Survey, crop-spraying and delivery crews need an electric six-rotor utility drone that carries a swappable 10 kg load from field edges. One person takes it from a small van and makes it ready without tools. The crews already own their battery packs and payload kits, so both must fit as they are. Tanks and pumps come with the payload; the drone provides the spray outlet beneath.

It is a middle-priced product: cost matters, but not ahead of lift and field repair. The maker is a small aircraft builder with its own assembly shop. Its regional suppliers offer machining, sheet metal, castings, forgings, extrusions, moulded plastics and rubber, printing, laminates, circuit boards and standard parts.

| Need | Target or limit |
|---|---|
| Volume | 80 a year |
| Payload | 10 kg, on four M4 bolts, 90 mm across by 210 mm along the craft |
| Take-off mass, loaded | 25 kg at most (operators' licence class) |
| Lift in reserve | twice the loaded weight for 10 s |
| Hover without payload | 0.45 h, on 1,600 W at most |
| Hover with payload | 10 min |
| Supply | 44.4 V, from two packs of 22.2 V, 22 Ah, 205 × 92 × 68 mm, 2.52 kg each |
| Width in flight, over the rotors | 2.2 m at most |
| Stowed in the van | 700 × 700 × 850 mm |
| Level landing | twice the loaded weight |
| Spray outlet | 0.75 L/min of water at 3 bar, from a 6 mm hose |
| Climate | outdoors, −20 to 50 °C, dust and drizzle |

**Design reasoning**

**What the flight width leaves for the rotors**

At 25 kg each rotor carries 4.2 kg in hover. With six arms, neighbouring rotor axes are as far apart as each is from the centre. A 24 inch propeller sweeps 610 mm, so a 690 mm radius leaves 80 mm between discs and a width of 2 × (690 + 305) = 1,990 mm. With the same gap, 28 inch propellers would need 2,290 mm, over the limit. With 22 inch ones, ideal hover power rises by about 9%, for a saving in width that nobody asked for.

**Getting two metres into a 700 mm bay**

Arms that swing sideways lose. With the pivot 236 mm from the centre and the rotor 454 mm further out, a rotor axis folded by 90° would still be √(236² + 454²) = 512 mm out, or over a metre across. Arms that fold down put the hub tops 316 mm from the centre, so the craft is about 630 mm wide.

This sets the undercarriage height. The pivot is 577 mm above the ground and the pod's nose reaches 500 mm from it, which leaves about 75 mm under a folded pod, and 38 mm between a side pod and the skid below it. The blades fold along the arms.

**A hinge that lift holds shut**

Full thrust is 9.5 kg, or 93 N, and makes 93 × 0.454 = 42 N·m at the pivot. I put the pivot 16 mm below the tube's axis, so lift presses the socket's flange against the hinge block. A pivot above the tube would put that moment on the latch: 42 / 0.027 = 1.6 kN.

As it is, the latch carries only the arm's weight and landing shocks. A level arm weighs 3.5 N·m on it, or 130 N at 27 mm, and 260 N in a 2 g landing. Its sprung cross pin rises behind two hooks whose flanks lean 6°, which takes up play and wear. A thumb button lowers it. Disc springs on a fibre washer brake the fold with an estimated 2.4 to 3 N·m, still to be tested.

The socket is 7075; the block is 6061. Both are milled, since 480 a year doesn't pay for forging dies. The pins are 42CrMo4, hardened to 34 HRC.

**Laminate for plates and tubes**

Plates, legs and skids are phenolic laminate. Carbon-epoxy is much stiffer, but it costs more, conducts if a lead chafes, and screens the radios, whose antennas are inside the body. Only the arm tubes are worth it: in laminate, at 30 × 2 mm, the six would weigh 0.25 kg more, and the rotor end would rise about 15 mm at full thrust.

The 30 × 1 mm arm tube has a section modulus of 639 mm³. At the socket's mouth the moment is 93 × 0.410 = 38 N·m, so the stress is 60 MPa, against a strength of about 400 MPa. At a modulus of 50 GPa the rotor end rises about 4.5 mm at full thrust. An outer ply of glass, and lacquer on the ends and in the screw holes, keep the carbon off the aluminium, which it would corrode in the wet.

Two 2 mm plates, 42 mm apart, hold the hinge blocks between them. Sheet is routed, and tube is sawn and drilled in jigs.

**Direct drive in a cooled pod**

| Per rotor | Needed | Given |
|---|---|---|
| Hover torque, loaded | 1.15 N·m at 3,700 rpm | 1.5 N·m rated |
| Full-thrust torque | 2.7 N·m at 5,670 rpm | 3 N·m peak |
| Full-thrust shaft power | 1.6 kW | 2.4 kW motor |

An outrunner gives this without gears. I buy stator and magnets, and turn the base, bell and shaft around two 626 bearings. The speed controller sits in the pod, under the downwash. In the body it would send three phase leads over every hinge and lose that air. The pod's two A356 halves are investment cast, which gives the hollow shape and fins in one step; their seats are then milled.

**Folding blades**

At 5,670 rpm a 38 g blade centred about 122 mm out pulls 1.6 kN. A 6 mm shoulder screw bears it in double shear, in a 7075 base and cap. The eye has 85 mm² beside its bush, so the pull there is 19 MPa. The blades are moulded in PA6-GF30. Twisted sections and 480 blades of each hand a year justify two moulds.

**Undercarriage, payload and packs**

Four 16 × 2 mm legs splay by 15°. A 2 g landing puts 123 N on each. The tray ties the legs together at mid-height, so the lever below its bracket is 57 mm and the bending stress there 25 MPa. Without that tie it would be 61 MPa at the top socket.

The tray is 3 mm laminate with four M4 studs for the payload, whose 20 mm heads are glued beneath. Wing nuts hold lugs up to 8 mm thick, and a clip through each stud keeps its nut from shaking off. Plain bolts would call for tools at every change. The packs hang outside the legs, one on each side: they balance, slide out sideways and leave the payload's space free. On the roof they would block the electronics. The strap clears a folded side arm by 6 mm, so the holder's floor is cut short there.

A turned nozzle under the tray takes a bought 1.2 mm hollow-cone tip and an anti-drip valve. Its stem hangs from a small plate 25 mm below the tray; fixed in the tray itself, it would hold the hose elbow 21 mm up under a flat kit. The hose is stowed beneath too, with its ties sunk in the tray, and is drawn out past the tail edge to the pump.

**Current and leads**

The packs are in series: 44.4 V, 977 Wh. Loaded hover takes 70 A. Full throttle takes about 290 A for ten seconds, after which the flight controller holds 160 A. That still gives (160/70)^⅔ = 1.7 times hover lift. A 175 A slow fuse protects the link between the packs. If it blows in flight every rotor stops, so its time curve at 50 °C has to be checked against the 290 A and the 160 A.

The distribution board, controllers, radios, plugs and fasteners are bought or made to standard board processes. Two supply leads and one signal lead run through each arm, in a woven sleeve, since the tube conducts. A low bow before the hinge gives 24 mm of slack, of which folding uses 16 mm, and lets water drip off.

**Shell and small pieces**

The canopy is vacuum-formed ASA with 3° of draft, which suits 80 a year. The antenna housings are sintered nylon, so their leaning sockets need no tooling. The battery holders are laser-cut and folded.

**Build and service**

1. Fit the board, pack leads and posts to the lower plate, then the six hinges.
2. Build the undercarriage on the bench and screw it on. Close the body with the upper plate.
3. Run each arm on the bench, then pass its leads through the hinge and clamp the tube.
4. Fit deck, mast and canopy, and test without blades.
5. Add the balanced propellers, then the packs.

The canopy and deck come off to reach a hatch, through which the board lifts out. Six pod screws and the lens screw open a pod, and its motor unplugs.

**Check against the brief**

| Target | Verdict |
|---|---|
| 80 a year, middle price | Processes suit the volume; not costed |
| 10 kg payload | To be tested. At full throttle (2.4 g at 24 kg) the tray sees about 60 MPa beside its windows if its ends are taken as free, and it will sag visibly: how far has to be worked out, and a thicker sheet or ribs added if kit or nozzle can't take it |
| Payload bolts | The pattern is met, 90 × 210 mm, and the tray's middle is flat between the studs. The fit of the crews' kits is to be tested |
| 25 kg take-off | Missed by my estimate piece by piece: 15.3 + 10 = 25.3 kg, against a budget of 14.04 + 10 = 24.0 kg. To be weighed. At least 0.3 kg must come off, plus the mass of the parachute named below. The thin carbon-epoxy arm tubes already save 0.25 kg, at a higher price; what the pods and undercarriage must give has to be worked out |
| Twice the weight for 10 s | To be tested on nearly empty packs; by calculation 57 kg of thrust is 2.2 times even 25.3 kg |
| 0.45 h empty, 1,600 W | To be tested, since the margin is thin. By calculation, with warm packs and at 15.3 kg: 3,100 × (15.3/25.2)^1.5 = 1,470 W; 0.45 h at 1,600 W uses 720 Wh of 977 |
| 10 min loaded | Met by calculation, with warm packs: 720 Wh / 3,100 W = 14 min |
| Supply | Met for voltage and size: both packs fit, in series. Whether the crews' packs have matching plugs is to be checked |
| 2.2 m in flight | Met: 1.99 m |
| Stowed size | Met: about 630 × 600 × 730 mm. Folding, opening and changing a payload need no tools. Whether one person can lift it out, at 15.3 kg or 10.3 kg without packs, is to be tried |
| 2 g landing | To be drop-tested, the joints above all; below the tray the legs see 25 MPa in bending |
| Spray | Missed by calculation if the anti-drip valve keeps back the 0.7 bar at which it opens: the tip, rated 0.75 L/min at 3 bar, then gives 0.75 × √(2.3/3) = 0.66 L/min. A larger tip or a valve with less loss must be chosen, then tested with the hose |
| Climate | To be tested. Bearings are sealed and boards lacquered, but the body is open round the arms, and needs seals there if dust or water reaches the electronics. The hover times are for warm packs: at −20 °C they stay open, and the packs may need warming first |

Other weak spots: the arms still bend, which may trouble the flight control, so their natural frequency has to be worked out and the controller's filters set to suit. The blade necks see about 60 MPa in bending before the centrifugal pull relieves them, and at the eyes the hole raises the 19 MPa locally. Both have to be worked out for fatigue and creep in hot, damp nylon, and need a hot spin test. With the packs in series, losing one stops every rotor. The craft would then drop on whoever is below, so it needs a parachute that opens by itself, on its own cell, when the supply fails in flight, and never on the ground. That need is missed: the parachute's size, mass and trigger, its place and its anchorage clear of the rotors have to be worked out, and from what height it works has to be tested. Even on the parachute 25 kg can injure, so nobody may be under the craft at any height. The parachute, the further saving in mass and the new spray tip or valve are not in the model that follows yet, and its release waits for all three and for the open tests.

design.py (build123d, millimetres) builds the pieces and their assembly, and ends with product, the parts list, where each made piece names the folder of its shop programs. Its other words: bodies: what moves as one, the first standing still; joins: how the copies of a body hold; joints: a tree, each at 0 in the pose drawn; stops: copies that meet at the end of a range; springs: their two ends; cables: drawn only; order: each copy with the way it comes from, and how far; show: about six seconds of the product at work; carries: the load of its use; yearly: how many are made in a year; spec: the ratings, loads, sizes and flows of such a product; drives: what moves each axis; tools: tool points with their payload; balances: it walks, flies, swims or balances. Part 1 of 4:

FILE: design.py
"""Utility hexacopter, 1380 wheelbase: six fold-down arms, direct-drive pods, folding 24 inch propellers, two 6S packs."""

import functools
import math

from build123d import *


# ---- Layout, in the craft's own axes: x runs out along arm 1, y toward the tail
HEADING = 90  # as it stands, the nose points to +x
ARMS = 6
ROTOR_R = 690
HINGE_R = 236
ARM_Z = 593
PROP_ANGLES = (78, 156, 35, 97, 138, 51)
SPINS = (-1, 1, -1, 1, -1, 1)  # 1 is anticlockwise from above
FOLD = 90

# ---- Screws: the pitch of each thread, and the clearance holes
PITCH = {3: 0.5, 4: 0.7, 8: 1.25, 10: 1}
CLEAR = {3: 3.4, 4: 4.5}
PILOT_PAST = 2  # a blind hole is drilled this far past its thread
LEAD_IN = 0.4  # chamfer at the mouth of a seat
TUBE_PLAY = 0.15

PLATE_T = 2
PLATE_GAP = 42
PLATE_INSET = 4  # from the canopy's outer face
LOWER_Z = ARM_Z - PLATE_GAP / 2 - PLATE_T
UPPER_Z = ARM_Z + PLATE_GAP / 2
EAR_W = 42
EAR_R = 228
ROUTER_R = 2  # inside corners of routed plates
HATCH = (140, 136, 8)  # the plugs are reached and the power board comes out through it
TRIM_L, TRIM_WALL, TRIM_GRIP = 80, 1, 3
COAMING, COAMING_W, COAMING_H = (174, 144, 10), 6, 8  # keeps water that creeps in along the ears from the hatch
LIGHTENING_R, LIGHTENING_D = 118, 34  # holes in the upper plate
LEAD_X, PACK_LEAD_Y, LOW_VOLTAGE_LEAD_Y, PAYLOAD_LEAD_Y = 106, -20, 2, 20  # where leads pass the lower plate
PAIR_RELIEF, PACK_RELIEF = (11.1, 10), (15.9, 14)  # strain relief bushings: hole and flats
RELIEF_RIM, RELIEF_HEAD_T, RELIEF_TAIL, RELIEF_PANEL = 3, 6, 9, 2.5
CHEEK_FROM, CHEEK_TAB_AT, CHEEK_TAB_L, CHEEK_SLOT = 142, 150, 8, (15, 2.2)  # a tab stands in a slot of each plate, under the canopy
CHEEK_TAB_R = 1.7
POST_W, POST_D, POST_FACE = 8, 15, 6.4  # the face leans with the canopy's wall
POST_THREAD = 7
STANDOFF_D = 7
STANDOFF_AT = (78, 45)
DECK_SIZE = (170, 104, 7)
DECK_WINDOW = (12, 70, 31)  # width, length, x
BUFFER_D, BUFFER_H, BUFFER_STUD, BUFFER_NUT = 12, 12, 8, 5  # gel: the 165 g deck bounces at 19 Hz, well under the rotors' 46 to 120
BUFFER_FLATS, BUFFER_FOOT_T = 11, 2
DECK_Z = UPPER_Z + PLATE_T + BUFFER_H

# ---- Canopy
CANOPY_Z = 566
CANOPY_WALL = 2
CANOPY_DRAFT = 3  # the plan's sizes hold at the height of the screws
CANOPY_TRIM = 10
CANOPY_EDGE_R = 5
CANOPY_CORNER_R = 9
ARM_FACE, ARM_FACE_HALF = 168, 30
SIDE_FACE, SIDE_FACE_FROM, SIDE_FACE_TO, SIDE_ANGLE = 161, -14, 27, 30
WAIST = (149, 47)
FRONT_FACE, FRONT_HALF = 152, 48
CANOPY_SCREW_Z = 592
CANOPY_WASHER, WASHER_SQUEEZE = (3, 6, 1), 0.1  # rubber, under the heads, so that they don't crack the shell
FRONT_SCREW_X, SIDE_SCREW_T = 37, -5
GROMMET_T, GROMMET_HOLE, GROMMET_BARB = 12, 12, 0.6
LEAD_NOTCH_W, NOTCH_REACH = 8, 10  # a notch runs down from each grommet too, behind its lead, so that the canopy lifts off
WINDOW_PLAY = 0.4
HUMP_X, LEDGE_X, FOOT_X, SHOULDER_X, SHELF_X, ROOF_X = 45, (56, 69), 81, 111, 123, 180
ROOF_BLEND, ROOF_STEP = 10, 4
ROOF = [  # y, crown, edge of the hump, the ledge in its flank, its foot, shoulder, shelf; heights over the rim
    (-180, 79, 78, 77, 74, 69, 55),
    (-150, 82, 81, 80, 76, 71, 56),
    (-112, 87, 85, 83, 79, 73, 56),
    (-76, 94, 91, 89, 81, 74, 57),
    (-40, 106, 103, 94, 83, 75, 58),
    (0, 113, 110, 96, 84, 77, 59),
    (45, 115, 110, 96, 85, 78, 60),
    (90, 106, 100, 93, 84, 77, 60),
    (135, 90, 86, 84, 80, 75, 60),
    (180, 74, 73, 73, 72, 69, 59),
]
SHELF_FALL, LEDGE_FALL = 4, 1

# ---- Fold hinge: x = 0 on the pivot, z = 0 on the tube's axis
BLOCK_BACK, FRAME_BACK, BLOCK_FRONT = -56, -7.5, 7
BLOCK_W = EAR_W - 2 * PLATE_T
FRAME_H = PLATE_GAP + 2 * PLATE_T
FRAME_NOSE_R = 7.5
FORK_W, FORK_BACK, FORK_TOP, FORK_R = 30, -14, 19, 3.2
BLOCK_SCREW_X, BLOCK_SCREW_Y, BLOCK_THREAD = (-50, -18), 14.5, 7
BLOCK_POCKET = (-34, 24, 32, 4.5)  # x, length, width, corner
BLOCK_NECK_W = 21  # of the pocket between the screws
BLOCK_WINDOW = (15, 28, 5.5)
CABLE_WAY_D, CABLE_WAY_Z = 20, 1
LINER_BORE, LINER_FLANGE, LINER_NOSE, LINER_BARB_W = 17.5, 22.5, 2.5, 8  # snap bushings; an arm's XT60 plug passes through them
BARB = 0.5
PIVOT_Z, PIVOT_D, PIVOT_PLAY = -16, 6, 0.03
PIVOT_HEAD_D, PIVOT_HEAD_H, PIVOT_TAIL, PIVOT_THREAD = 9, 1.5, 1.1, 7
PIVOT_FLAT, PIVOT_FLAT_R = 1, 2.15  # a flat on the head keys the pin to the fork, so that folding can't undo its screw
# The pivot pin's head slides in the fork, and its screw draws it against the knuckle through two disc springs. Their 1300 N on the fibre washer
# brake the fold with 2.4 to 3 N m: a dropped arm (3.5 J) comes to rest short of its stop, and a folded one stays in against 5 N at the pod.
BRAKE_WASHER, DISC_SPRING, DISC_SPRINGS = (6.2, 12.5, 1.5), (6.2, 12.5, 0.7), 2
PIVOT_WASHER = (3.2, 9, 0.8)
BUSH_OD, BUSH_L, BUSH_FLANGE_D, BUSH_FLANGE_T = 8, 8, 12, 1  # the bush is sold oversize, and presses into a reamed 8 H7 bore
LATCH_Z, LATCH_D, LATCH_TRAVEL, LATCH_SLOT, LATCH_PLAY = 11, 5, 5, 5.15, 0.025
LATCH_WEDGE, LATCH_WEAR = 6, 1  # the hooks' flanks lean, so the pin wedges the flange on the block, and rises as they wear
LATCH_ENTRY = 3.6  # the pin is put in this much higher, over its free springs, and the plug screws then bring it down
LATCH_L = 41.5
BUTTON_D, BUTTON_TOP, BUTTON_STUD, BUTTON_PLAY = 7, 32.5, 4.8, 0.1
BUTTON_RELIEF = (2.3, 1)  # diameter and width, behind the stud's thread
SPRING_Y, SPRING_SEAT, SPRING_BORE = 18, -8, 3.3
SPRING_OD, SPRING_WIRE, SPRING_COILS, SPRING_FREE = 3, 0.4, 17, 20
SPRING_FITTED = LATCH_Z - LATCH_D / 2 - SPRING_SEAT
PLUG_L, PLUG_THREAD = 8, 7
FLANGE_T, FLANGE_W, FLANGE_TOP, FLANGE_BOTTOM, FLANGE_R = 4.5, 40, 22, -23, 1.5
SLEEVE_D, SLEEVE_W, SLEEVE_END, SLEEVE_PLAY = 35, 37, 44, 0.05  # wider than high, for the threads of its side screws
KNUCKLE_W, KNUCKLE_R = FORK_W - 2 * BRAKE_WASHER[2], 6.3
HOOK_IN, HOOK_OUT, HOOK_BOTTOM, HOOK_TOP = 6, KNUCKLE_W / 2, 9.5, 18
HOOK_TIP, HOOK_TIP_T, HOOK_RAMP, HOOK_BACK = (-13.3, 11.6), 1.5, (-7.4, 10.9), -4  # all along, the ramp pushes the pin at 30 degrees to its slot
NOTCH_FRONT, NOTCH_TOP, NOTCH_R = 2.9, 14.7, 2.15
KEEL_W, KEEL_BLEND, KEEL_RISE = 20, 4.2, 5
LUG_AT, LUG_R, LUG_BLEND = (39.5, -19.5), 4.5, 4.2
SLIT_W, SLIT_SAW_D, SLIT_SAW_AT = 1.5, 50, (34, -35)
SOCKET_SCREW_X, SPOT_D, SPOT_DEPTH = 25, 6.5, 0.4
TUBE_D, TUBE_WALL = 30, 1
TUBE_FROM = HINGE_R + BLOCK_FRONT + FLANGE_T
PEG_HOLE = 3.2

# ---- Pod: x = 0 on the rotor's axis, z = 0 on the tube's
POD_R, POD_WALL = 35, 2.5
POD_TOP, POD_DECK, POD_SEAM, POD_FLOOR, POD_BOTTOM = 11, 3.5, -6, -10, -16
POD_END, COLLAR_END, COLLAR_R = -81, -72, 17.2
TUBE_STOP, SEAM_STEP, CLAMP_GAP = -39, -35.5, 0.3
TAIL = [(COLLAR_END, 36, 17.6, 18.5, 17), (-60, 45, 17.2, 19, 15), (-40, 49, 17, 19, 16), (-18, 53, 10, 15.5, 9)]  # x, width, top, depth, corner
NOSE = [(24, 23), (44, 18.5), (46, 15)]
NOSE_SLOPE = ((31, POD_TOP), (46, 1.5))
NOSE_ROOM = (43.5, 31, 0, -13.5)  # front, width, top at the front, floor
NOSE_ROOM_BACK, CAST_R = 28, 0.7
POD_PASSAGE_R = 9.5
FIN_FROM, FIN_PITCH, FIN_GAP, FIN_COUNT = -67, 5.3, 2.6, 18
FIN_ROOT, TAIL_FIN_ROOT, TAIL_FIN_R = -12.5, -9, 16.8
CLAMP_SCREWS = [(x, y) for x in (-59, -43) for y in (-18.5, 18.5)]
NOSE_SCREWS = [(15, -26.5), (15, 26.5)]
CLAMP_SEAT, NOSE_SEAT, SCREW_NOTCH, POD_BOSS_R, POD_THREAD = -6, -12, 6.4, 5, 7
POD_PEG_X, POD_PEG_BOSS_D, POD_PEG_BOSS = -76.5, 8, -18.7
POD_SEAT_D = TUBE_D - 0.08  # the halves grip the tube before their seam shuts
DRAIN_X, DRAIN_D = 34, 2.5  # at the lowest place of the room
PHASE_X, PHASE_STEP, PHASE_HOLE = -23.5, 7, 5
PHASE_PLUG, PHASE_NOSE, PHASE_WINDOW = (22, 7), (20, 5.4, 6), (23.4, 8.4)  # it hangs under the motor, and enters the controller as the pod is shut
POD_DOWEL_AT, POD_DOWEL, POD_DOWEL_SLIP = (12.5, 30), (2, 6), 2.1
NOSE_SCREW_Z, LENS_BOSS_D, LENS_DRAFT = -3, 4.6, 1
LENS_W, LENS_FLANGE, LENS_FLANGE_T, LENS_LEG, LENS_LEG_H, LENS_PLAY = 24, 29, 1.5, 2.5, 3, 0.15
LIGHT_BOARD = (29, 13.5, 1.6)
LIGHT_LEAD_Y = 6.5  # its lead is soldered in beside the lens's boss, clear of the screw
ESC_SIZE, ESC_TERMINAL = (51, 36, 12.5), (10, 26)

# ---- Motor, in the pod's coordinates
BASE_PILOT_D, BASE_FLANGE_D, BASE_FLANGE_T, BASE_STEP_D = 24, 61, 2, 40
BASE_SCREW_PCD, BASE_THREAD = 31, 7.5
BEARING_ID, BEARING_OD, BEARING_W, BEARING_RACE = 6, 19, 6, 10.2  # 626 with two seals
BALL_D, BALL_PCD = 3.5, 12.5
BEARING_Z = (9, 30)
BEARING_SHOULDER_D, BEARING_GRIP = 16.5, 0.01  # a light press, with retaining compound
STATOR_D, STATOR_BORE, STATOR_Z, STATOR_H, STATOR_SLOTS = 60, 36, 18, 18, 24
YOKE_D, TOOTH_W, TIP_T, SLOT_MOUTH, COIL_W, COIL_END = 41, 2.6, 1, 1.8, 4.8, 2.5
RING_D, RING_T, RING_Z, RING_TOP = 67, 1.3, 12, 39.5
MAGNETS, MAGNET_W, AIR_GAP = 28, 5.6, 0.4
BELL_D, BELL_TOP, BELL_LIP, BELL_SPIGOT, BELL_CROWN = 69, 44, 41, 37, 1
BELL_HUB_D, BELL_RIM_ID, BELL_NOSE_D, BELL_SEAT_D = 29, 60, 9.5, 50
VENTS, VENT_W = 12, 9
GLUE_GAP = 0.05
SHAFT_D = BEARING_ID - 0.01  # slides in the inner rings
SHAFT_HEAD_D, SHAFT_HEAD_H, SHAFT_PRESS, SHAFT_THREAD = 10, 2.5, 0.05, 8
BELL_BORE, SHAFT_FILLET = 7, 0.5
SHAFT_SEAT_D = BELL_BORE + SHAFT_PRESS  # a raised seat under the head, H7/z6, which stays tight in a hot bell
END_WASHER = (3.2, 9, 0.8)
WAVE_T, WAVE_GAP = 0.5, 0.6  # wave springs are drawn flat in their gap
PRELOAD_SPRING = (6.2, 9.5, WAVE_T)  # lifts the bell, as thrust does, and takes up the end play

# ---- Propeller: 24 x 10 inch; about 4.2 kg of thrust at 3700 rpm and 1.15 N m, 9.5 kg at 5670 rpm and 2.7 N m
BLADE_R = 26  # of each blade's pivot
CLAMP_L, CLAMP_W, CLAMP_T = 72, 20, 6.5
PILLAR_L, PILLAR_H, PILLAR_SLOT = 29, 7.6, 7
HUB_SCREW, HUB_ACCESS_D = (9, 3.5), 6  # holes in the cap, under its cover, let a balanced propeller go on and off whole
CAP_T, CAP_CHAMFER, STRIP_L, STRIP_W, STRIP_H = 3.4, 1, 66, 14, 1.8
CATCH_R, CATCH_T, CATCH_W, CATCH_BARB, CATCH_NOSE = 2.9, 0.75, 2, 0.3, 1.8  # the cover snaps into each of those holes, and a nail lifts it off
BLADE_PIN_D, BLADE_PIN_HEAD, BLADE_PIN_K, BLADE_PIN_THREAD = 6, 10, 2, 4.3
BLADE_PIN_SEAT, BLADE_PIN_PLAY = 2, 0.02  # the shoulder fits base and cap, so the blade's 1.6 kN is borne in double shear and misses the thread
WASHER = (6.2, 12, 0.5)
ROOT_R, ROOT_T, NECK_HALF, NECK_FROM, NECK_TO = 11.1, 6, BLADE_R - PILLAR_L / 2, 9, 11
BLADE_BUSH = (6.02, 8, ROOT_T)  # spreads the pull in the eye
BLADE_SWING = 90
BLADE_CAMBER = 0.045
BLADE = [  # from the pivot: leading edge, trailing edge, height of the leading edge, pitch angle, thickness, edge thickness
    (NECK_TO, NECK_HALF, -NECK_HALF, 0, 0, ROOT_T, ROOT_T),  # the neck's own section: it runs into the blade without a step
    (17, 11.7, -14, 0.3, 3, 6, 4.9),
    (26, 12.6, -21.5, 1.6, 10, 5.8, 2.6),
    (38, 14.5, -28, 3, 14, 5.3, 1.3),
    (56, 16, -30, 3.5, 19, 4.7, 1),
    (82, 16.5, -28.5, 3.5, 17.5, 4.2, 1),
    (115, 15.5, -25.5, 3.2, 15, 3.8, 1),
    (160, 12.5, -20, 2.6, 12.5, 3.1, 1),
    (205, 9, -16.5, 2.6, 10.5, 2.5, 1),
    (245, 5.5, -13.5, 2.7, 9.5, 2, 1),
    (268, 3, -12, 2.7, 9, 1.7, 1),
    (279, -0.5, -10, 2.3, 8.5, 1.4, 1),
]
BLADE_Z = BELL_TOP + CLAMP_T + WASHER[2] + ROOT_T / 2
CAP_Z = BELL_TOP + CLAMP_T + PILLAR_H

# ---- Landing gear: z runs up the leg from the skid's axis, x outward
SKID_X, SKID_D, SKID_WALL, SKID_L = 254, 35, 1.5, 566
SPLAY, LEG_Y = 15, 64
LEG_D, LEG_WALL = 16, 2
TEE_D, TEE_L, TEE_TOP, TEE_BOLT_Z, TEE_PEG_Y, TEE_BLEND = 39, 36, 37, 29, -14.8, 5.2
TEE_RIDGE = 20.7  # gives the peg screw its thread
SKID_Z = TEE_D / 2
BOSS_D, BOSS_FLATS = 23, 20
LEG_FROM = 21
LEG_TOP = (LOWER_Z - SKID_Z) / math.cos(math.radians(SPLAY))  # where the leg's axis meets the plate
LEG_TOP_X = SKID_X - LEG_TOP * math.sin(math.radians(SPLAY))
FOOT_SIZE, FOOT_T, FOOT_SCREW = (40, 28, 4), 10, (15, 9.5)  # the leg socket's flange
SOCKET_L, SOCKET_FLOOR, SOCKET_BOLT = 44, 8, 32
LEG_TO = LEG_TOP - SOCKET_FLOOR
CAP_D, CAP_OUT, CAP_IN, CAP_WALL, CAP_GRIP = 33, 12, 20, 5, 1
COLLAR_D, CLAMP_EAR_W, CLAMP_EAR_X, CLAMP_EAR_R = 22, 12, 15.5, 4.5
TRAY_Z, TRAY_T, TRAY_SIZE = 283, 3, (344, 250, 35)
TRAY_S = (TRAY_Z - SKID_Z) / math.cos(math.radians(SPLAY))
TRAY_LEG_X = SKID_X - TRAY_S * math.sin(math.radians(SPLAY))
TRAY_WINDOWS = [(66, 52, 21, 66), (133, 0, 26, 48), (95, 64, 4.5, 50)]  # x, y, width, length, in each quarter
TRAY_HOLES = [(112, 58), (112, 72), (102, 19), (34, 70)]
PAYLOAD_BOLT = (45, 105)  # studs here take a payload's lugs, up to 8 thick
STUD_L, STUD_HEAD, STUD_HOLE = 25, (20, 1.5), (22.5, 1.5)  # the head's diameter and thickness; height and diameter of the clip's hole
WING_NUT = (20, 10.5, 8, 4.6, 1.9)  # across, high, its boss's diameter and height, thickness of the wings
CLIP_L, CLIP_WIRE, CLIP_BOW = 18, 1, 2.55
BRACKET_FROM, BRACKET_TO, BRACKET_EARS, BRACKET_W, BRACKET_BLEND = -52, -14, (-47.5, -18.5), 16, 6.2
BRACKET_SEAT, BRACKET_DROP, BRACKET_SCREWS, BRACKET_THREAD = (-14, -34), 24, (-19, -29), 7
BRACKET_WINDOW = ((-20, -22), 18, 8)  # centre, length, width
BRACKET_PEG = -33  # a screw enters the leg, and sets the tray's height
NOZZLE_PLATE, NOZZLE_POST, NOZZLE_POST_L = (56, 56, 6), (22, 22), 25  # the stem's plate hangs under the tray, whose top stays flat
TRAY_SINK = (6.3, 1.8)  # counterbores for the posts' screws; the hose ties lie in grooves as deep
STEM_Z = TRAY_Z - NOZZLE_POST_L - TRAY_T  # underside of the stem's plate
STEM_D, STEM_BORE, STEM_FROM, STEM_TO, STEM_THREADS = 10, 6, -93, 17, (10, 27)
STEM_WASHER = (10.5, 40, 2)  # spreads a knock on the nozzle over its plate
NUT_M10 = (16, 5)
NOZZLE = [(8.5, 0), (8.5, 35), (7.5, 35), (7.5, 37), (9, 37), (9, 52), (10.5, 54), (10.5, 74)]  # radius, height
NOZZLE_BORE, NOZZLE_THREAD = 6, 12
SPRAY_TIP_L, SPRAY_TIP_THREAD, SPRAY_JET, SWIRL = 8, 9, 1.2, (4, 3)  # a hollow-cone tip, M10 x 1, sunk in the nozzle's end
CHECK_VALVE, CHECK_BORE = (8, 16), 4  # a cartridge behind the tip stops the drip
ELBOW_D, ELBOW_THREAD, ELBOW_REACH = 15, 6.5, 20
HOSE_AT, HOSE_R, HOSE_D, HOSE_RIBS = (0, 96), 27, 11, 28  # stowed until a payload's tank and pump are bolted to the tray
HOSE_FROM, HOSE_ARC, HOSE_WAY = -45, 270, 7  # the sleeve is open at both ends, and the 6 mm hose runs through it
TIE_W, TIE_T, TIE_HEAD = 2.5, 1, (4.6, 4.6, 3.6)

# ---- Packs: x along the skid, y up the leg, z outward from the holder's back
PACK = (205, 92, 68)
PACK_S, PACK_PLAY = 420, 2.5
HOLDER_OFF, HOLDER_T, HOLDER_BEND = 15, 2, 2
PAD_T, PAD_SIZE, PAD_HOLE, FLOOR_PAD = 4, (196, 84), 10, (9, 66)
HOLDER_H, HOLDER_DEPTH = PAD_T + PACK[1], HOLDER_T + PAD_T + PACK[2]
GUARD_DEPTH, FLOOR_DEPTH = 95, 68  # the floor ends behind the pack's face, 11 from a folded arm
HOLDER_SLOT_W, HOLDER_SLOTS, GUARD_SLOT = 16, (21, 53), 81
MAIN_NOTCH, CHARGE_NOTCH = (-34, 42, 30), (-84, 58, 18)  # the pack's own leads hang in open notches of the floor: x, depth and width
MONITOR_Y, MONITOR_PLUG, MONITOR_IN = 26, (20, 16, 8), 6  # the craft's monitor lead plugs into the pack through a slot of the end wall
HOLDER_WINDOWS = [(32, 36, 60), (86, 18, 60)]  # x, width, length
HOLDER_SCREW_Y = (21, 79)
LEG_CLAMP_H, LEG_CLAMP_PAD_W, LEG_CLAMP_BLEND = 18, 18, 4.2
STRAP_W, STRAP_T = 20, 1.5

# ---- Antenna
MAST_Y, MAST_LEAN, MAST_D, MAST_WALL, MAST_FROM, MAST_TO = 168, 15, 12, 1, 40, 130
TAB_FROM, TAB_END = 150, 162  # the foot stands between a tab of each plate
MAST_SCREW_X, MAST_RIB_W, MAST_POCKET = 15, 12, (19, 9, 36)
MAST_SOCKET_D, MAST_SOCKET_TO, MAST_WAY_D, MAST_EXIT_Z, MAST_FLOOR = 17, 70, 7, 14, 8
MAST_PEGS, MAST_PEG_HOLE, MAST_PEG_BOSS = (60, 123), 2.3, (6, 10.6)  # a screw at each end keys the compass to the nose; its boss's diameter and reach
TAPPING_PILOT, TAPPING_DEPTH, SMALL_PILOT, SMALL_CLEAR = 2.3, 9, 1.75, 2.4
HEAD_Y, HEAD_Z, HEAD_R, HEAD_CORNER, HEAD_H, HEAD_WALL, HEAD_EDGE = 212, 701, 43, 14, 19, 2, 4
HEAD_HUMP = [(16.5, 27, 34), (21, 19, 27), (24.5, 12.5, 19), (26, 6, 10)]  # height, half width, half length
HEAD_BASE_T, HEAD_SCREW_Z, HEAD_BOSS, HEAD_SOCKET = 3, 7, (9, 10, 11), 11
GNSS_SIZE, GNSS_PATCH = (40, 40, 4), (25, 25, 6)
GNSS_SOCKET, GNSS_SOCKET_Y, GNSS_FENCE = (7, 4, 3), -9, (0.3, 1.5, 1.5)  # its socket hangs over the mast's bore; the fence's play, width and height

# ---- Electronics
BOARD_SIZE, BOARD_HOLE, BOARD_POST = (136, 120, 2.4), (62, 54), 10
BOARD_Z = LOWER_Z + PLATE_T + BOARD_POST
BOARD_TOP = BOARD_Z + BOARD_SIZE[2]
ARM_PLUG_R, SIGNAL_PLUG_R = 46, 59  # along each arm
XT60, XT60_POLE, XT60_HOLE, XT60_BASE, XT60_NOSE, XT60_SHELL = (15.6, 8.1), 3.6, 4.5, 8, 7.5, 1.1
TERMINAL_AT, TERMINAL, TERMINAL_PINS, TERMINAL_PITCH, TERMINAL_HOLE = (30, PACK_LEAD_Y), (16, 11), 6, 2.54, 1.475
LUG_W, LUG_T, LUG_REACH, LUG_BARREL = 15, 2, 12, (9.5, 14)
PAYLOAD_SOCKET, LOW_VOLTAGE_SOCKET, PACK_SENSE, SENSOR_PLUG = (61, 30), (61, 14), (46, 50), (46, -52)
PAYLOAD_FUSE, FUSE_HOLDER_HOLE = (50, 30), 2.7
CONTROLLER_PLUGS = [(-10, -5), (0, 3.5), (9, -5)]  # first supply and sensing, outputs, second supply
CONTROLLER_SIZE, RECEIVER_SIZE, RADIO_SIZE = (44, 94, 22), (26, 47, 15), (30, 57, 13)
RADIO_X = 56
SENSOR_AT, SENSOR_SIZE, SENSOR_HOLE = (LEAD_X, PACK_LEAD_Y), (34, 26, 10), 19
FUSE_Y, FUSE_SIZE, FUSE_BOLT_Y, FUSE_EAR = 50, (56, 22, 20), 18, (12, 2)
PACK_LEAD_D, PACK_POLE, PAIR_CORD = 8.5, 4.5, (6.2, 3.8)
PACK_PLUG = (30, 15, 38)
BOOT_L, BOOT_MOUTH, BOOT_RIBS, BOOT_GROOVE = 22, (21, 12), 5, (1.2, 0.6)  # the groove's width and depth

UP = (Align.CENTER, Align.CENTER, Align.MIN)
DOWN = (Align.CENTER, Align.CENTER, Align.MAX)
UNDER, ABOVE = (0, 0, -1), (0, 0, 1)
ARM_ANGLES = [360 / ARMS * k for k in range(ARMS)]


def turn(point, angle):
    """A point of the plane, turned about the origin."""
    c, s = math.cos(math.radians(angle)), math.sin(math.radians(angle))
    return (point[0] * c - point[1] * s, point[0] * s + point[1] * c)


def quarters(x, y):
    return sorted({(sx * x, sy * y) for sx in (1, -1) for sy in (1, -1)})


def tapped(d, depth):
    """A blind tapped hole, down from each current location."""
    Cylinder(d / 2, depth, align=DOWN, mode=Mode.SUBTRACT)
    Cylinder((d - PITCH[d]) / 2, depth + PILOT_PAST, align=DOWN, mode=Mode.SUBTRACT)


def bore(d, depth):
    Cylinder(d / 2, depth, align=DOWN, mode=Mode.SUBTRACT)


def seat(d, depth):
    """A bore with a lead-in at its mouth."""
    bore(d, depth)
    Cone(d / 2, d / 2 + LEAD_IN, LEAD_IN, align=DOWN, mode=Mode.SUBTRACT)


def facing(origin, way):
    """A location whose z points out of the work along way."""
    return Location(Plane(origin=origin, z_dir=way))


def near(items, *points):
    """The corner nearest to each point."""
    return [min(items, key=lambda v: (Vector(v) - Vector(*p)).length) for p in points]


def inside_corners(sketch):
    """The concave corners of a sketch's outline."""
    face, found = sketch.faces()[0], []
    for v in face.outer_wire().vertices():
        ring = [Vector(v) + Vector(*turn((0.2, 0), a + 3)) for a in range(0, 360, 10)]
        if sum(face.is_inside(p) for p in ring) > 19:
            found.append(v)
    return found


# ================================================================ centre body

def skirt_points():
    quarter = [(ARM_FACE, ARM_FACE_HALF), WAIST, turn((SIDE_FACE, SIDE_FACE_FROM), SIDE_ANGLE), turn((SIDE_FACE, SIDE_FACE_TO), SIDE_ANGLE),
               turn((ARM_FACE, -ARM_FACE_HALF), ARM_ANGLES[1]), turn((ARM_FACE, ARM_FACE_HALF), ARM_ANGLES[1]), (FRONT_HALF, FRONT_FACE)]
    half = quarter + [(-x, y) for x, y in quarter[::-1]]
    return half + [(-x, -y) for x, y in half]


@functools.cache
def skirt(inset):
    """The canopy's plan, set in by inset."""
    with BuildSketch() as plan:
        Polygon(*skirt_points(), align=None)
        fillet(plan.vertices(), CANOPY_CORNER_R)
        offset(amount=-inset)
    return plan.sketch


def wall_place(x, y, angle, base=0):
    """On the canopy's wall at the height of its screws, pointing out."""
    out, up = turn((1, 0), CANOPY_DRAFT)
    return facing((x, y, CANOPY_SCREW_Z - base), (*turn((out, 0), angle), up))


def side_places(across):
    """Where the canopy's four slanted sides are met, across from their middle: x, y and the way they face."""
    x, y = turn((SIDE_FACE, across), SIDE_ANGLE)
    return [(x, y, SIDE_ANGLE), (-x, y, 180 - SIDE_ANGLE), (-x, -y, 180 + SIDE_ANGLE), (x, -y, -SIDE_ANGLE)]


CANOPY_SCREWS = side_places(SIDE_SCREW_T) + [(x, y, math.copysign(90, y)) for x, y in quarters(FRONT_SCREW_X, FRONT_FACE)]
GROMMET_PLACES, LEAD_NOTCHES = side_places(GROMMET_T)[::2], side_places(GROMMET_T)[1::2]
ARM_WINDOW = (EAR_W + 2 * WINDOW_PLAY, UPPER_Z + PLATE_T + WINDOW_PLAY - CANOPY_Z)  # width and height, for a root box or the mast's foot
WINDOWS = [(*turn((ARM_FACE, 0), a), a) for a in ARM_ANGLES] + [(0, FRONT_FACE, 90)]
WALL_RUN, WALL_RISE = turn((CANOPY_WALL, 0), CANOPY_DRAFT)
POSTS = [(x - turn((WALL_RUN + POST_FACE, 0), a)[0], y - turn((WALL_RUN + POST_FACE, 0), a)[1], a) for x, y, a in CANOPY_SCREWS]
POST_SEAT = wall_place(POST_FACE, 0, 0, ARM_Z + WALL_RISE)
BLOCK_SCREWS = [(x, y) for x in BLOCK_SCREW_X for y in (-BLOCK_SCREW_Y, BLOCK_SCREW_Y)]
EAR_HOLES = [turn((HINGE_R + x, y), a) for a in ARM_ANGLES for x, y in BLOCK_SCREWS]
FRAME_HOLES = EAR_HOLES + [p[:2] for p in POSTS] + quarters(*STANDOFF_AT)
FOOT_HOLES = [(x + u, y + v) for x, y in quarters(LEG_TOP_X, LEG_Y) for u, v in quarters(*FOOT_SCREW)]
MAST_SCREWS = [(s * MAST_SCREW_X, (TAB_FROM + TAB_END) / 2) for s in (1, -1)]
FUSE_BOLTS = [(0, FUSE_Y + s * FUSE_BOLT_Y) for s in (1, -1)]
PACK_LEAD_HOLES = [turn((LEAD_X, PACK_LEAD_Y), a) for a in (0, 180)]
PAIR_LEAD_HOLES = [turn((LEAD_X, PAYLOAD_LEAD_Y), a) for a in (0, 180)] + [(LEAD_X, LOW_VOLTAGE_LEAD_Y)]
CHEEK_TO = HINGE_R + FRAME_BACK - GLUE_GAP
CHEEK_SLOTS = [(turn((CHEEK_TAB_AT, s * (BLOCK_W + PLATE_T) / 2), a), a) for a in ARM_ANGLES for s in (1, -1)]


def plate_outline():
    """The canopy's plan, with an ear for each arm, slots for its cheeks, and a tab for the mast."""
    with BuildSketch() as outline:
        add(skirt(PLATE_INSET))
        with PolarLocations(EAR_R / 2, ARMS):
            Rectangle(EAR_R, EAR_W)
        with Locations((0, TAB_END / 2)):
            Rectangle(EAR_W, TAB_END)
        fillet(inside_corners(outline), ROUTER_R)
        with Locations(*[Pos(*slot) * Rot(0, 0, a) for slot, a in CHEEK_SLOTS]):
            SlotOverall(*CHEEK_SLOT, mode=Mode.SUBTRACT)
    return outline.sketch


def flatted(d, flats):
    """A circle with two flats, which face along x."""
    with BuildSketch() as shape:
        Circle(d / 2)
        Rectangle(flats, 2 * d, mode=Mode.INTERSECT)
    return shape.sketch


def make_lower_plate():
    pack_hole, pair_hole = flatted(*PACK_RELIEF), flatted(*PAIR_RELIEF)
    with BuildPart() as plate:
        extrude(plate_outline(), PLATE_T)
        with BuildSketch():
            with Locations(*FRAME_HOLES, *quarters(*BOARD_HOLE), *MAST_SCREWS):
                Circle(CLEAR[3] / 2)
            with Locations(*FOOT_HOLES, *FUSE_BOLTS):
                Circle(CLEAR[4] / 2)
            with Locations(*PACK_LEAD_HOLES):
                add(pack_hole)
            with Locations(*PAIR_LEAD_HOLES):
                add(pair_hole)
        extrude(amount=PLATE_T, mode=Mode.SUBTRACT)
    return plate.part


def make_upper_plate():
    with BuildPart() as plate:
        extrude(plate_outline(), PLATE_T)
        with BuildSketch():
            RectangleRounded(*HATCH)
            with Locations(*quarters(0, LIGHTENING_R)):
                Circle(LIGHTENING_D / 2)
            with Locations(*FRAME_HOLES, *MAST_SCREWS):
                Circle(CLEAR[3] / 2)
        extrude(amount=PLATE_T, mode=Mode.SUBTRACT)
    return plate.part


def make_cheek():
    """x = 0 in the middle of its tabs."""
    with BuildPart() as cheek:
        with BuildSketch() as outline:
            with Locations((CHEEK_FROM - CHEEK_TAB_AT, 0)):
                Rectangle(CHEEK_TO - CHEEK_FROM, PLATE_GAP - 2 * GLUE_GAP, align=(Align.MIN, Align.CENTER))
            Rectangle(CHEEK_TAB_L, FRAME_H - 2 * GLUE_GAP)
            fillet(inside_corners(outline), CHEEK_TAB_R)
        extrude(amount=PLATE_T)
    return cheek.part


def make_coaming():
    length, width, corner = COAMING
    with BuildPart() as coaming:
        with BuildSketch():
            RectangleRounded(length + 2 * COAMING_W, width + 2 * COAMING_W, corner + COAMING_W)
            RectangleRounded(*COAMING, mode=Mode.SUBTRACT)
        extrude(amount=COAMING_H)
    return coaming.part


def make_deck():
    with BuildPart() as deck:
        with BuildSketch():
            RectangleRounded(*DECK_SIZE)
            with Locations(*quarters(DECK_WINDOW[2], 0)):
                SlotOverall(DECK_WINDOW[1], DECK_WINDOW[0], rotation=90, mode=Mode.SUBTRACT)
            with Locations(*quarters(*STANDOFF_AT)):
                Circle(CLEAR[3] / 2, mode=Mode.SUBTRACT)
        extrude(amount=PLATE_T)
    return deck.part


def make_canopy_post():
    with BuildPart() as post:
        Box(POST_D, POST_W, PLATE_GAP)
        with Locations(*[facing((0, 0, s * PLATE_GAP / 2), (0, 0, s)) for s in (1, -1)]):
            tapped(3, POST_THREAD)
        with Locations(POST_SEAT):
            Box(2 * PLATE_GAP, 2 * PLATE_GAP, POST_D, align=UP, mode=Mode.SUBTRACT)
            tapped(3, POST_THREAD)
    return post.part


def make_standoff():
    with BuildPart() as standoff:
        Cylinder(STANDOFF_D / 2, PLATE_GAP)
        chamfer(standoff.edges().filter_by(GeomType.CIRCLE), 0.3)
        with Locations(*[facing((0, 0, s * PLATE_GAP / 2), (0, 0, s)) for s in (1, -1)]):
            tapped(3, POST_THREAD)
    return standoff.part


def roof_section(row, drop):
    """The canopy across at one station: crown, hump, ledge, shoulder and side shelves, blended into one curve."""
    y, crown, hump, ledge, foot, shoulder, shelf = row
    half = [(HUMP_X, hump), (LEDGE_X[0], ledge), (LEDGE_X[1], ledge - LEDGE_FALL), (FOOT_X, foot), (SHOULDER_X, shoulder), (SHELF_X, shelf), (ROOF_X, shelf - SHELF_FALL)]
    corners = [(-x, z) for x, z in half[::-1]] + [(0, crown)] + half

    def height(x):
        x = max(-ROOF_X, min(x, ROOF_X))
        (x0, z0), (x1, z1) = next(pair for pair in zip(corners, corners[1:]) if x <= pair[1][0])
        return z0 + (z1 - z0) * (x - x0) / (x1 - x0)

    blend = [ROOF_BLEND * (k / 10 - 0.5) for k in range(11)]
    curve = []
    for x in range(-ROOF_X, ROOF_X + 1, ROOF_STEP):
        slope = (height(x + ROOF_BLEND / 2) - height(x - ROOF_BLEND / 2)) / ROOF_BLEND
        curve.append((x, sum(height(x + b) for b in blend) / len(blend) - drop * math.hypot(1, slope)))
    with BuildSketch(Plane.XZ.offset(-y)) as section:
        with BuildLine():
            add(Edge.make_spline([Vector(*p) for p in curve], parameters=list(range(len(curve)))))
            Polyline(curve[-1], (ROOF_X, -2 * CANOPY_TRIM), (-ROOF_X, -2 * CANOPY_TRIM), curve[0])
        make_face()
    return section.sketch


def canopy_form(inset):
    """The canopy as a solid, or with an inset the room in it; it runs on below the rim, where it is trimmed."""
    flare = (CANOPY_SCREW_Z - CANOPY_Z + CANOPY_TRIM) * math.tan(math.radians(CANOPY_DRAFT))
    with BuildPart() as form:
        extrude(Plane.XY.offset(-CANOPY_TRIM) * skirt(inset - flare), max(row[1] for row in ROOF) + 2 * CANOPY_TRIM, dir=(0, 0, 1), taper=CANOPY_DRAFT)
        loft([roof_section(row, inset) for row in ROOF], mode=Mode.INTERSECT)
        roof = max(form.faces(), key=lambda f: f.center().Z)
        fillet(roof.edges(), CANOPY_EDGE_R - inset)
    return form.part


def make_canopy():
    with BuildPart() as canopy:
        add(canopy_form(0))
        add(canopy_form(CANOPY_WALL), mode=Mode.SUBTRACT)
        split(bisect_by=Plane.XY, keep=Keep.TOP)
        with Locations(*[Pos(x, y) * Rot(0, 0, a) for x, y, a in WINDOWS]):
            Box(NOTCH_REACH, *ARM_WINDOW, align=UP, mode=Mode.SUBTRACT)
        for places, d in ((CANOPY_SCREWS, CLEAR[3]), (GROMMET_PLACES, GROMMET_HOLE), (LEAD_NOTCHES, LEAD_NOTCH_W)):
            with Locations(*[wall_place(*place, CANOPY_Z) for place in places]):
                Cylinder(d / 2, NOTCH_REACH, mode=Mode.SUBTRACT)
        with Locations(*[Pos(x, y) * Rot(0, 0, a) for x, y, a in LEAD_NOTCHES + GROMMET_PLACES]):
            Box(NOTCH_REACH, LEAD_NOTCH_W, CANOPY_SCREW_Z - CANOPY_Z, align=UP, mode=Mode.SUBTRACT)
    return canopy.part


# ================================================================ fold hinge

PIVOT_SIDE = Plane(origin=(0, EAR_W / 2, PIVOT_Z), x_dir=(-1, 0, 0), z_dir=(0, 1, 0))


def block_pocket():
    x, length, width, corner = BLOCK_POCKET
    with BuildSketch() as pocket:
        with Locations((x, 0)):
            RectangleRounded(length, width, corner)
        with Locations(((BLOCK_BACK + FORK_BACK) / 2, 0)):  # the end walls are as thick as the socket's flange, and take the same bushing
            RectangleRounded(FORK_BACK - BLOCK_BACK - 2 * FLANGE_T, BLOCK_NECK_W, corner)
    return pocket.sketch


def fork_section(grown=0):
    """The fork that the socket swings in."""
    with BuildSketch() as section:
        with Locations((0, FORK_TOP - FRAME_H / 2)):
            RectangleRounded(FORK_W + 2 * grown, FRAME_H + 2 * grown, FORK_R + grown)
    return section.sketch


def latch_slot(grown=0):
    """Its front wall bears the latch pin, and its lower end stops it."""
    with BuildSketch() as slot:
        with Locations((LATCH_D / 2 + LATCH_PLAY - LATCH_SLOT / 2, LATCH_Z + (LATCH_ENTRY - LATCH_TRAVEL) / 2)):
            SlotOverall(LATCH_ENTRY + LATCH_TRAVEL + LATCH_D + 2 * (LATCH_PLAY + grown), LATCH_SLOT + 2 * grown, rotation=90)
    return slot.sketch


def pivot_head(grown=0):
    """The section of the pivot pin's head and of its seat: round, with a flat on the lower side."""
    with BuildSketch() as head:
        Circle(PIVOT_HEAD_D / 2 + grown)
        with Locations((0, PIVOT_FLAT - PIVOT_HEAD_D / 2 - grown)):
            Rectangle(PIVOT_HEAD_D, PIVOT_HEAD_D, align=(Align.CENTER, Align.MAX), mode=Mode.SUBTRACT)
        fillet(head.vertices().group_by(Axis.Y)[0], PIVOT_FLAT_R + grown)
    return head.sketch


def make_hinge_block():
    with BuildPart() as block:
        with Locations(((FRAME_BACK + BLOCK_FRONT) / 2, 0, 0)):
            Box(BLOCK_FRONT - FRAME_BACK, EAR_W, FRAME_H)
        fillet(block.edges().filter_by(Axis.Y).group_by(Axis.Z)[0].sort_by(Axis.X)[-1], FRAME_NOSE_R)
        with Locations(((BLOCK_BACK + FRAME_BACK) / 2, 0, 0)):
            Box(FRAME_BACK - BLOCK_BACK, BLOCK_W, PLATE_GAP)
        extrude(Plane.YZ.offset(FORK_BACK) * fork_section(), BLOCK_FRONT - FORK_BACK, dir=(1, 0, 0), mode=Mode.SUBTRACT)
        loft([Plane.YZ.offset(BLOCK_FRONT - LEAD_IN + grown) * fork_section(grown) for grown in (0, LEAD_IN)], mode=Mode.SUBTRACT)
        extrude(block_pocket(), FRAME_H / 2, both=True, mode=Mode.SUBTRACT)
        with BuildSketch(Plane.XZ):
            with Locations((BLOCK_POCKET[0], 0)):
                RectangleRounded(*BLOCK_WINDOW)
            with Locations((0, PIVOT_Z)):
                Circle(PIVOT_D / 2)
        extrude(amount=EAR_W / 2, both=True, mode=Mode.SUBTRACT)
        extrude(Plane.XZ * latch_slot(), EAR_W / 2, both=True, mode=Mode.SUBTRACT)
        loft([Plane.XZ.offset(LEAD_IN - grown - EAR_W / 2) * latch_slot(grown) for grown in (0, LEAD_IN)], mode=Mode.SUBTRACT)
        extrude(PIVOT_SIDE * pivot_head(), -EAR_W / 2, mode=Mode.SUBTRACT)
        loft([PIVOT_SIDE.offset(grown - LEAD_IN) * pivot_head(grown) for grown in (0, LEAD_IN)], mode=Mode.SUBTRACT)
        with Locations(facing((FORK_BACK, 0, CABLE_WAY_Z), (1, 0, 0))):
            bore(CABLE_WAY_D, FORK_BACK - BLOCK_BACK)
        with Locations(*[facing((x, y, s * PLATE_GAP / 2), (0, 0, s)) for x, y in BLOCK_SCREWS for s in (1, -1)]):
            tapped(3, BLOCK_THREAD)
        with Locations((0, 0, FRAME_H / 2)):
            seat(BUTTON_D + BUTTON_PLAY, FRAME_H / 2 - FORK_TOP)
        with Locations((0, SPRING_Y, FRAME_H / 2), (0, -SPRING_Y, FRAME_H / 2)):
            bore(SPRING_BORE, FRAME_H / 2 - SPRING_SEAT)
            bore(4, PLUG_THREAD)
    return block.part


def sleeve_section():
    with BuildSketch() as section:
        SlotOverall(SLEEVE_W, SLEEVE_D)
        Rectangle(KEEL_W, LUG_R - LUG_AT[1], align=(Align.CENTER, Align.MAX))
        fillet(inside_corners(section), KEEL_BLEND)
    return section.sketch


def sleeve_side():
    """Seen from the side: the keel rises from the flange to the clamp's lug."""
    back = BLOCK_FRONT + FLANGE_T
    with BuildSketch() as side:
        Polygon((back, FLANGE_BOTTOM), (LUG_AT[0] - 2 * LUG_R, FLANGE_BOTTOM + KEEL_RISE), (LUG_AT[0], FLANGE_BOTTOM + KEEL_RISE), (LUG_AT[0], LUG_AT[1]),
                (SLEEVE_END, LUG_AT[1]), (SLEEVE_END, FLANGE_TOP), (back, FLANGE_TOP), align=None)
        with Locations(LUG_AT):
            Circle(LUG_R)
        fillet(near(side.vertices(), (LUG_AT[0] - LUG_R, FLANGE_BOTTOM + KEEL_RISE)), LUG_BLEND)
    return side.sketch


def flange_outline():
    with BuildSketch() as outline:
        with Locations((0, (FLANGE_TOP + FLANGE_BOTTOM) / 2)):
            RectangleRounded(FLANGE_W, FLANGE_TOP - FLANGE_BOTTOM, FLANGE_R)
    return outline.sketch


def wedge_flank(z):
    """Where the hook's leaning flank lies at a height; it touches the latch pin."""
    lean = math.radians(LATCH_WEDGE)
    return ((z - LATCH_Z) * math.tan(lean) - LATCH_D / 2 / math.cos(lean), z)


def hook_outline():
    """A curved ramp that pushes the latch pin down, and behind it the notch that the pin rises into."""
    edge, roof = wedge_flank(HOOK_BOTTOM), [(NOTCH_FRONT, NOTCH_TOP), wedge_flank(NOTCH_TOP)]
    with BuildSketch() as hook:
        with BuildLine():
            ThreePointArc(edge, HOOK_RAMP, HOOK_TIP)
            Polyline(HOOK_TIP, (HOOK_TIP[0], HOOK_TIP[1] + HOOK_TIP_T), (HOOK_BACK, HOOK_TOP), (BLOCK_FRONT, HOOK_TOP), (BLOCK_FRONT, HOOK_BOTTOM), (NOTCH_FRONT, HOOK_BOTTOM), *roof, edge)
        make_face()
        fillet(near(hook.vertices(), *roof), NOTCH_R)
    return hook.sketch

def make_arm_socket():
    back = BLOCK_FRONT + FLANGE_T
    with BuildPart() as socket:
        extrude(Plane.YZ.offset(back) * sleeve_section(), SLEEVE_END - back, dir=(1, 0, 0))
        extrude(Plane.XZ * sleeve_side(), FLANGE_W / 2, both=True, mode=Mode.INTERSECT)
        extrude(Plane.YZ.offset(BLOCK_FRONT) * flange_outline(), FLANGE_T, dir=(1, 0, 0))  # the flange is the stop at both ends of the fold
        with BuildSketch(Plane.XZ):  # knuckle
            with Locations((0, PIVOT_Z)):
                Circle(KNUCKLE_R)
                Rectangle(BLOCK_FRONT, 2 * KNUCKLE_R, align=(Align.MIN, Align.CENTER))
                Circle(BUSH_OD / 2, mode=Mode.SUBTRACT)
        extrude(amount=KNUCKLE_W / 2, both=True)
        with Locations(*[facing((0, s * KNUCKLE_W / 2, PIVOT_Z), (0, s, 0)) for s in (1, -1)]):
            seat(BUSH_OD, KNUCKLE_W / 2)
        for y in (HOOK_IN, -HOOK_OUT):
            extrude(Plane.XZ.offset(-y) * hook_outline(), HOOK_OUT - HOOK_IN, dir=(0, 1, 0))
        with Locations(facing((SLEEVE_END, 0, 0), (1, 0, 0))):
            seat(TUBE_D + TUBE_PLAY, SLEEVE_END - back)
        with Locations(facing((back, 0, CABLE_WAY_Z), (1, 0, 0))):
            bore(CABLE_WAY_D, FLANGE_T)
        with BuildSketch(Plane.XZ):  # slit
            with Locations(((SLIT_SAW_AT[0] + SLEEVE_END) / 2 + SLIT_SAW_D / 2, SLIT_SAW_AT[1])):
                SlotCenterToCenter(SLEEVE_END - SLIT_SAW_AT[0] + SLIT_SAW_D, SLIT_SAW_D)
        extrude(amount=SLIT_W / 2, both=True, mode=Mode.SUBTRACT)
        with Locations(facing((LUG_AT[0], KEEL_W / 2, LUG_AT[1]), (0, 1, 0))):
            bore(3, KEEL_W)
            bore(CLEAR[3], KEEL_W / 2)
        with Locations(*[facing((SOCKET_SCREW_X, s * SLEEVE_W / 2, 0), (0, s, 0)) for s in (1, -1)]):
            bore(SPOT_D, SPOT_DEPTH)
            bore(3, SLEEVE_W / 2)
    return socket.part


PIVOT_SHOULDER, PIVOT_L = (EAR_W - KNUCKLE_W) / 2 - BUSH_FLANGE_T, EAR_W + PIVOT_TAIL


def make_pivot_pin():
    """z = 0 on the block's side."""
    with BuildPart() as pin:
        Cylinder((PIVOT_D - PIVOT_PLAY) / 2, PIVOT_L, align=DOWN)
        with Locations((0, 0, PIVOT_HEAD_H)):
            Cylinder((PIVOT_HEAD_D - PIVOT_PLAY) / 2, PIVOT_HEAD_H + PIVOT_SHOULDER, align=DOWN)
        chamfer([pin.edges().group_by(Axis.Z)[k][0] for k in (0, -1)], 0.3)
        extrude(pivot_head(-PIVOT_PLAY / 2), PIVOT_L, both=True, mode=Mode.INTERSECT)
        with Locations(facing((0, 0, -PIVOT_L), (0, 0, -1))):
            tapped(3, PIVOT_THREAD)
    return pin.part


def make_latch_pin():
    with BuildPart() as pin:
        Cylinder(LATCH_D / 2, LATCH_L)
        chamfer(pin.edges().filter_by(GeomType.CIRCLE), 0.3)
        Cylinder(3 / 2, 2 * LATCH_D, rotation=(0, 90, 0), mode=Mode.SUBTRACT)
    return pin.part


def make_latch_button():
    with BuildPart() as button:
        Cylinder(BUTTON_D / 2, BUTTON_TOP - LATCH_Z - LATCH_D / 2, align=UP)
        chamfer(button.edges().group_by(Axis.Z)[-1], 0.5)
        Cylinder(BUTTON_RELIEF[0] / 2, BUTTON_RELIEF[1], align=DOWN)
        with Locations((0, 0, -BUTTON_RELIEF[1])):
            Cylinder(3 / 2, BUTTON_STUD - BUTTON_RELIEF[1], align=DOWN)
        chamfer(button.edges().group_by(Axis.Z)[0], 0.3)
    return button.part


def make_latch_spring():
    with BuildPart() as spring:
        Cylinder(SPRING_OD / 2, SPRING_FITTED, align=UP)
        Cylinder(SPRING_OD / 2 - SPRING_WIRE, SPRING_FITTED, align=UP, mode=Mode.SUBTRACT)
    return spring.part


TUBE_L = ROTOR_R + TUBE_STOP - TUBE_FROM
TUBE_HOLES = [(HINGE_R + SOCKET_SCREW_X - TUBE_FROM, (0, s, 0)) for s in (1, -1)] + [(ROTOR_R + POD_PEG_X - TUBE_FROM, (0, 0, -1))]


def make_arm_tube():
    with BuildPart() as tube:
        with BuildSketch(Plane.YZ):
            Circle(TUBE_D / 2)
            Circle(TUBE_D / 2 - TUBE_WALL, mode=Mode.SUBTRACT)
        extrude(amount=TUBE_L)
        with Locations(*[facing(Vector(x, 0, 0) + Vector(way) * TUBE_D / 2, way) for x, way in TUBE_HOLES]):
            bore(PEG_HOLE, TUBE_D / 2)
    return tube.part


# ================================================================ pod

def pod_plan():
    with BuildSketch() as plan:
        Circle(POD_R)
        Polygon(*[(x, -y) for x, y in NOSE], *NOSE[::-1], align=None)
    return plan.sketch


@functools.cache
def pod_skin():
    """The whole pod as one solid: round body, nose, tapering tail and collar."""
    with BuildPart() as skin:
        extrude(Plane.XY.offset(POD_BOTTOM) * pod_plan(), POD_TOP - POD_BOTTOM)
        with BuildSketch(Plane.XZ):
            Polygon(NOSE_SLOPE[0], NOSE_SLOPE[1], (NOSE_SLOPE[1][0], POD_TOP), align=None)
        extrude(amount=POD_R, both=True, mode=Mode.SUBTRACT)
        for x, width, top, depth, corner in TAIL:
            with BuildSketch(Plane.YZ.offset(x)):
                with Locations((0, (top - depth) / 2)):
                    RectangleRounded(width, top + depth, corner)
        loft(ruled=True)
        with Locations((0, 0, POD_TOP)):  # the motor turns clear of the tail
            Cylinder(POD_R - 0.2, POD_R, align=UP, mode=Mode.SUBTRACT)
        with BuildSketch(Plane.YZ.offset(POD_END)):
            Circle(COLLAR_R)
        extrude(amount=COLLAR_END - POD_END)
        with Locations((POD_PEG_X, 0, 0)):
            Cylinder(POD_PEG_BOSS_D / 2, -POD_PEG_BOSS, align=DOWN)
    return skin.part


def above_seam(step, front, tail):
    """All that lies above the stepped seam between housing and cover."""
    with BuildPart() as above:
        with BuildSketch(Plane.XZ):
            Polygon((-150, tail), (step, tail), (step, front), (150, front), (150, 100), (-150, 100), align=None)
        extrude(amount=100, both=True)
    return above.part


def pod_room(stock=0):
    """The room in the pod for controller, light, leads and tube; stock is what the casting leaves in the tube's seat."""
    front, width, top, floor = NOSE_ROOM
    ceiling = POD_TOP - POD_DECK
    with BuildPart() as room:
        with BuildSketch(Plane.XY.offset(POD_FLOOR)):
            Circle(POD_R - POD_WALL)
            for x, y in NOSE_SCREWS:
                with Locations((x, y + math.copysign(POD_BOSS_R, y))):
                    SlotCenterToCenter(2 * POD_BOSS_R, 2 * POD_BOSS_R, rotation=90, mode=Mode.SUBTRACT)
        extrude(amount=ceiling - POD_FLOOR)
        fillet(room.edges().group_by(Axis.Z)[0] + room.edges().group_by(Axis.Z)[-1], CAST_R)
        with BuildPart() as nose:
            with BuildSketch(Plane.XZ):
                Polygon((NOSE_ROOM_BACK, floor), (front, floor), (front, top), (NOSE_SLOPE[0][0], ceiling - 1), (NOSE_ROOM_BACK, ceiling - 1), align=None)
            extrude(amount=width / 2, both=True)
            fillet([edge for edge in nose.edges() if edge.center().Z > top - 0.1 or edge.center().X > front - 0.1 and edge.center().Z > floor + 0.1], CAST_R)
        with BuildSketch(Plane.YZ.offset(POD_END)):
            Circle(POD_SEAT_D / 2 - stock)
        extrude(amount=TUBE_STOP - stock - POD_END)
        with BuildSketch(Plane.YZ.offset(POD_END)):
            Circle(POD_PASSAGE_R)
            Rectangle(2 * POD_PASSAGE_R, 1 - POD_SEAM, align=(Align.CENTER, Align.MAX))
        extrude(amount=-POD_END - POD_R + 3 * POD_WALL)
    return room.part


BASE_SCREWS = [turn((BASE_SCREW_PCD / 2, 0), a) for a in (45, 135, 225, 315)]
PHASE_HOLES = [(PHASE_X, k * PHASE_STEP) for k in (-1, 0, 1)]
POD_DOWELS = [(POD_DOWEL_AT[0], s * POD_DOWEL_AT[1]) for s in (1, -1)]
POD_DOWEL_DEPTH = POD_DOWEL[1] / 2 + 0.3


def phase_slot(length, width):
    with BuildSketch() as slot:
        with Locations((PHASE_X, 0)):
            SlotOverall(length, width, rotation=90)
    return slot.sketch


def make_pod_housing():
    with BuildPart() as housing:
        add(pod_skin())
        add(above_seam(SEAM_STEP, POD_SEAM, CLAMP_GAP), mode=Mode.INTERSECT)
        add(pod_room(), mode=Mode.SUBTRACT)
        with Locations((0, 0, POD_TOP)):
            bore(BASE_PILOT_D, POD_DECK)
        with Locations(*[(x, y, POD_TOP) for x, y in BASE_SCREWS]):
            bore(CLEAR[3], POD_DECK)
        extrude(Plane.XY.offset(POD_TOP) * phase_slot(*PHASE_WINDOW), POD_DECK, dir=UNDER, mode=Mode.SUBTRACT)
        with Locations(*[facing((x, y, POD_SEAM), UNDER) for x, y in POD_DOWELS]):
            bore(POD_DOWEL[0], POD_DOWEL_DEPTH)
            bore(POD_DOWEL[0] - 0.1, POD_DOWEL_DEPTH + 1)
        with Locations(facing((NOSE[-1][0], 0, NOSE_SCREW_Z), (1, 0, 0))):
            bore(SMALL_CLEAR, 2 * POD_WALL)
        with Locations(*[facing((x, y, CLAMP_GAP), (0, 0, -1)) for x, y in CLAMP_SCREWS], *[facing((x, y, POD_SEAM), (0, 0, -1)) for x, y in NOSE_SCREWS]):
            tapped(3, POD_THREAD)
    return housing.part


def cover_hollows():
    """What is cast into the cover's underside: the gaps between the fins, and notches for the screw heads."""
    with BuildPart() as hollows:
        for k in range(FIN_COUNT):
            x = FIN_FROM + k * FIN_PITCH
            if x < TUBE_STOP + FIN_GAP:  # round the tube's seat
                with BuildSketch(Plane.YZ.offset(x - FIN_GAP / 2)):
                    with Locations((0, TAIL_FIN_ROOT)):
                        Rectangle(3 * POD_R, POD_R / 2, align=(Align.CENTER, Align.MAX))
                    Circle(TAIL_FIN_R, mode=Mode.SUBTRACT)
                extrude(amount=FIN_GAP)
            else:
                with BuildSketch(Plane.XZ):
                    with Locations((x, FIN_ROOT)):
                        RectangleRounded(FIN_GAP, POD_R / 2, CAST_R, align=(Align.CENTER, Align.MAX))
                extrude(amount=1.5 * POD_R, both=True)
        for screws, z in ((CLAMP_SCREWS, CLAMP_SEAT), (NOSE_SCREWS, NOSE_SEAT)):
            with BuildSketch(Plane.XY.offset(z)):
                with Locations(*[(x, y + math.copysign(SCREW_NOTCH, y)) for x, y in screws]):
                    SlotCenterToCenter(2 * SCREW_NOTCH, SCREW_NOTCH, rotation=90)
            extrude(amount=-POD_R / 2)
    return hollows.part


def lens_window():
    front, _, _, floor = NOSE_ROOM
    with BuildPart() as window:
        with Locations(((front - 1 + NOSE[-1][0]) / 2, 0, floor)):
            Box(NOSE[-1][0] - front + 1, LENS_W, -floor, align=UP)
    return window.part


def make_pod_cover():
    with BuildPart() as cover:
        add(pod_skin())
        add(above_seam(SEAM_STEP - CLAMP_GAP, POD_SEAM, -CLAMP_GAP), mode=Mode.SUBTRACT)
        add(pod_room(), mode=Mode.SUBTRACT)
        add(cover_hollows(), mode=Mode.SUBTRACT)
        add(lens_window(), mode=Mode.SUBTRACT)
        with Locations(*CLAMP_SCREWS, *NOSE_SCREWS):
            bore(CLEAR[3], -POD_BOTTOM)
        with Locations(*[(x, y, POD_SEAM) for x, y in POD_DOWELS]):
            bore(POD_DOWEL_SLIP, POD_DOWEL_DEPTH)
        with Locations((DRAIN_X, 0, POD_FLOOR)):
            bore(DRAIN_D, POD_FLOOR - POD_BOTTOM)
        with Locations(facing((POD_PEG_X, 0, POD_PEG_BOSS), (0, 0, -1))):
            bore(SPOT_D, SPOT_DEPTH)
            bore(3, COLLAR_R / 2)
    return cover.part


LENS_H = POD_SEAM - NOSE_ROOM[3] - 2 * LENS_PLAY
LENS_T = NOSE[-1][0] - NOSE_ROOM[0]
LENS_Z = (POD_SEAM + NOSE_ROOM[3]) / 2
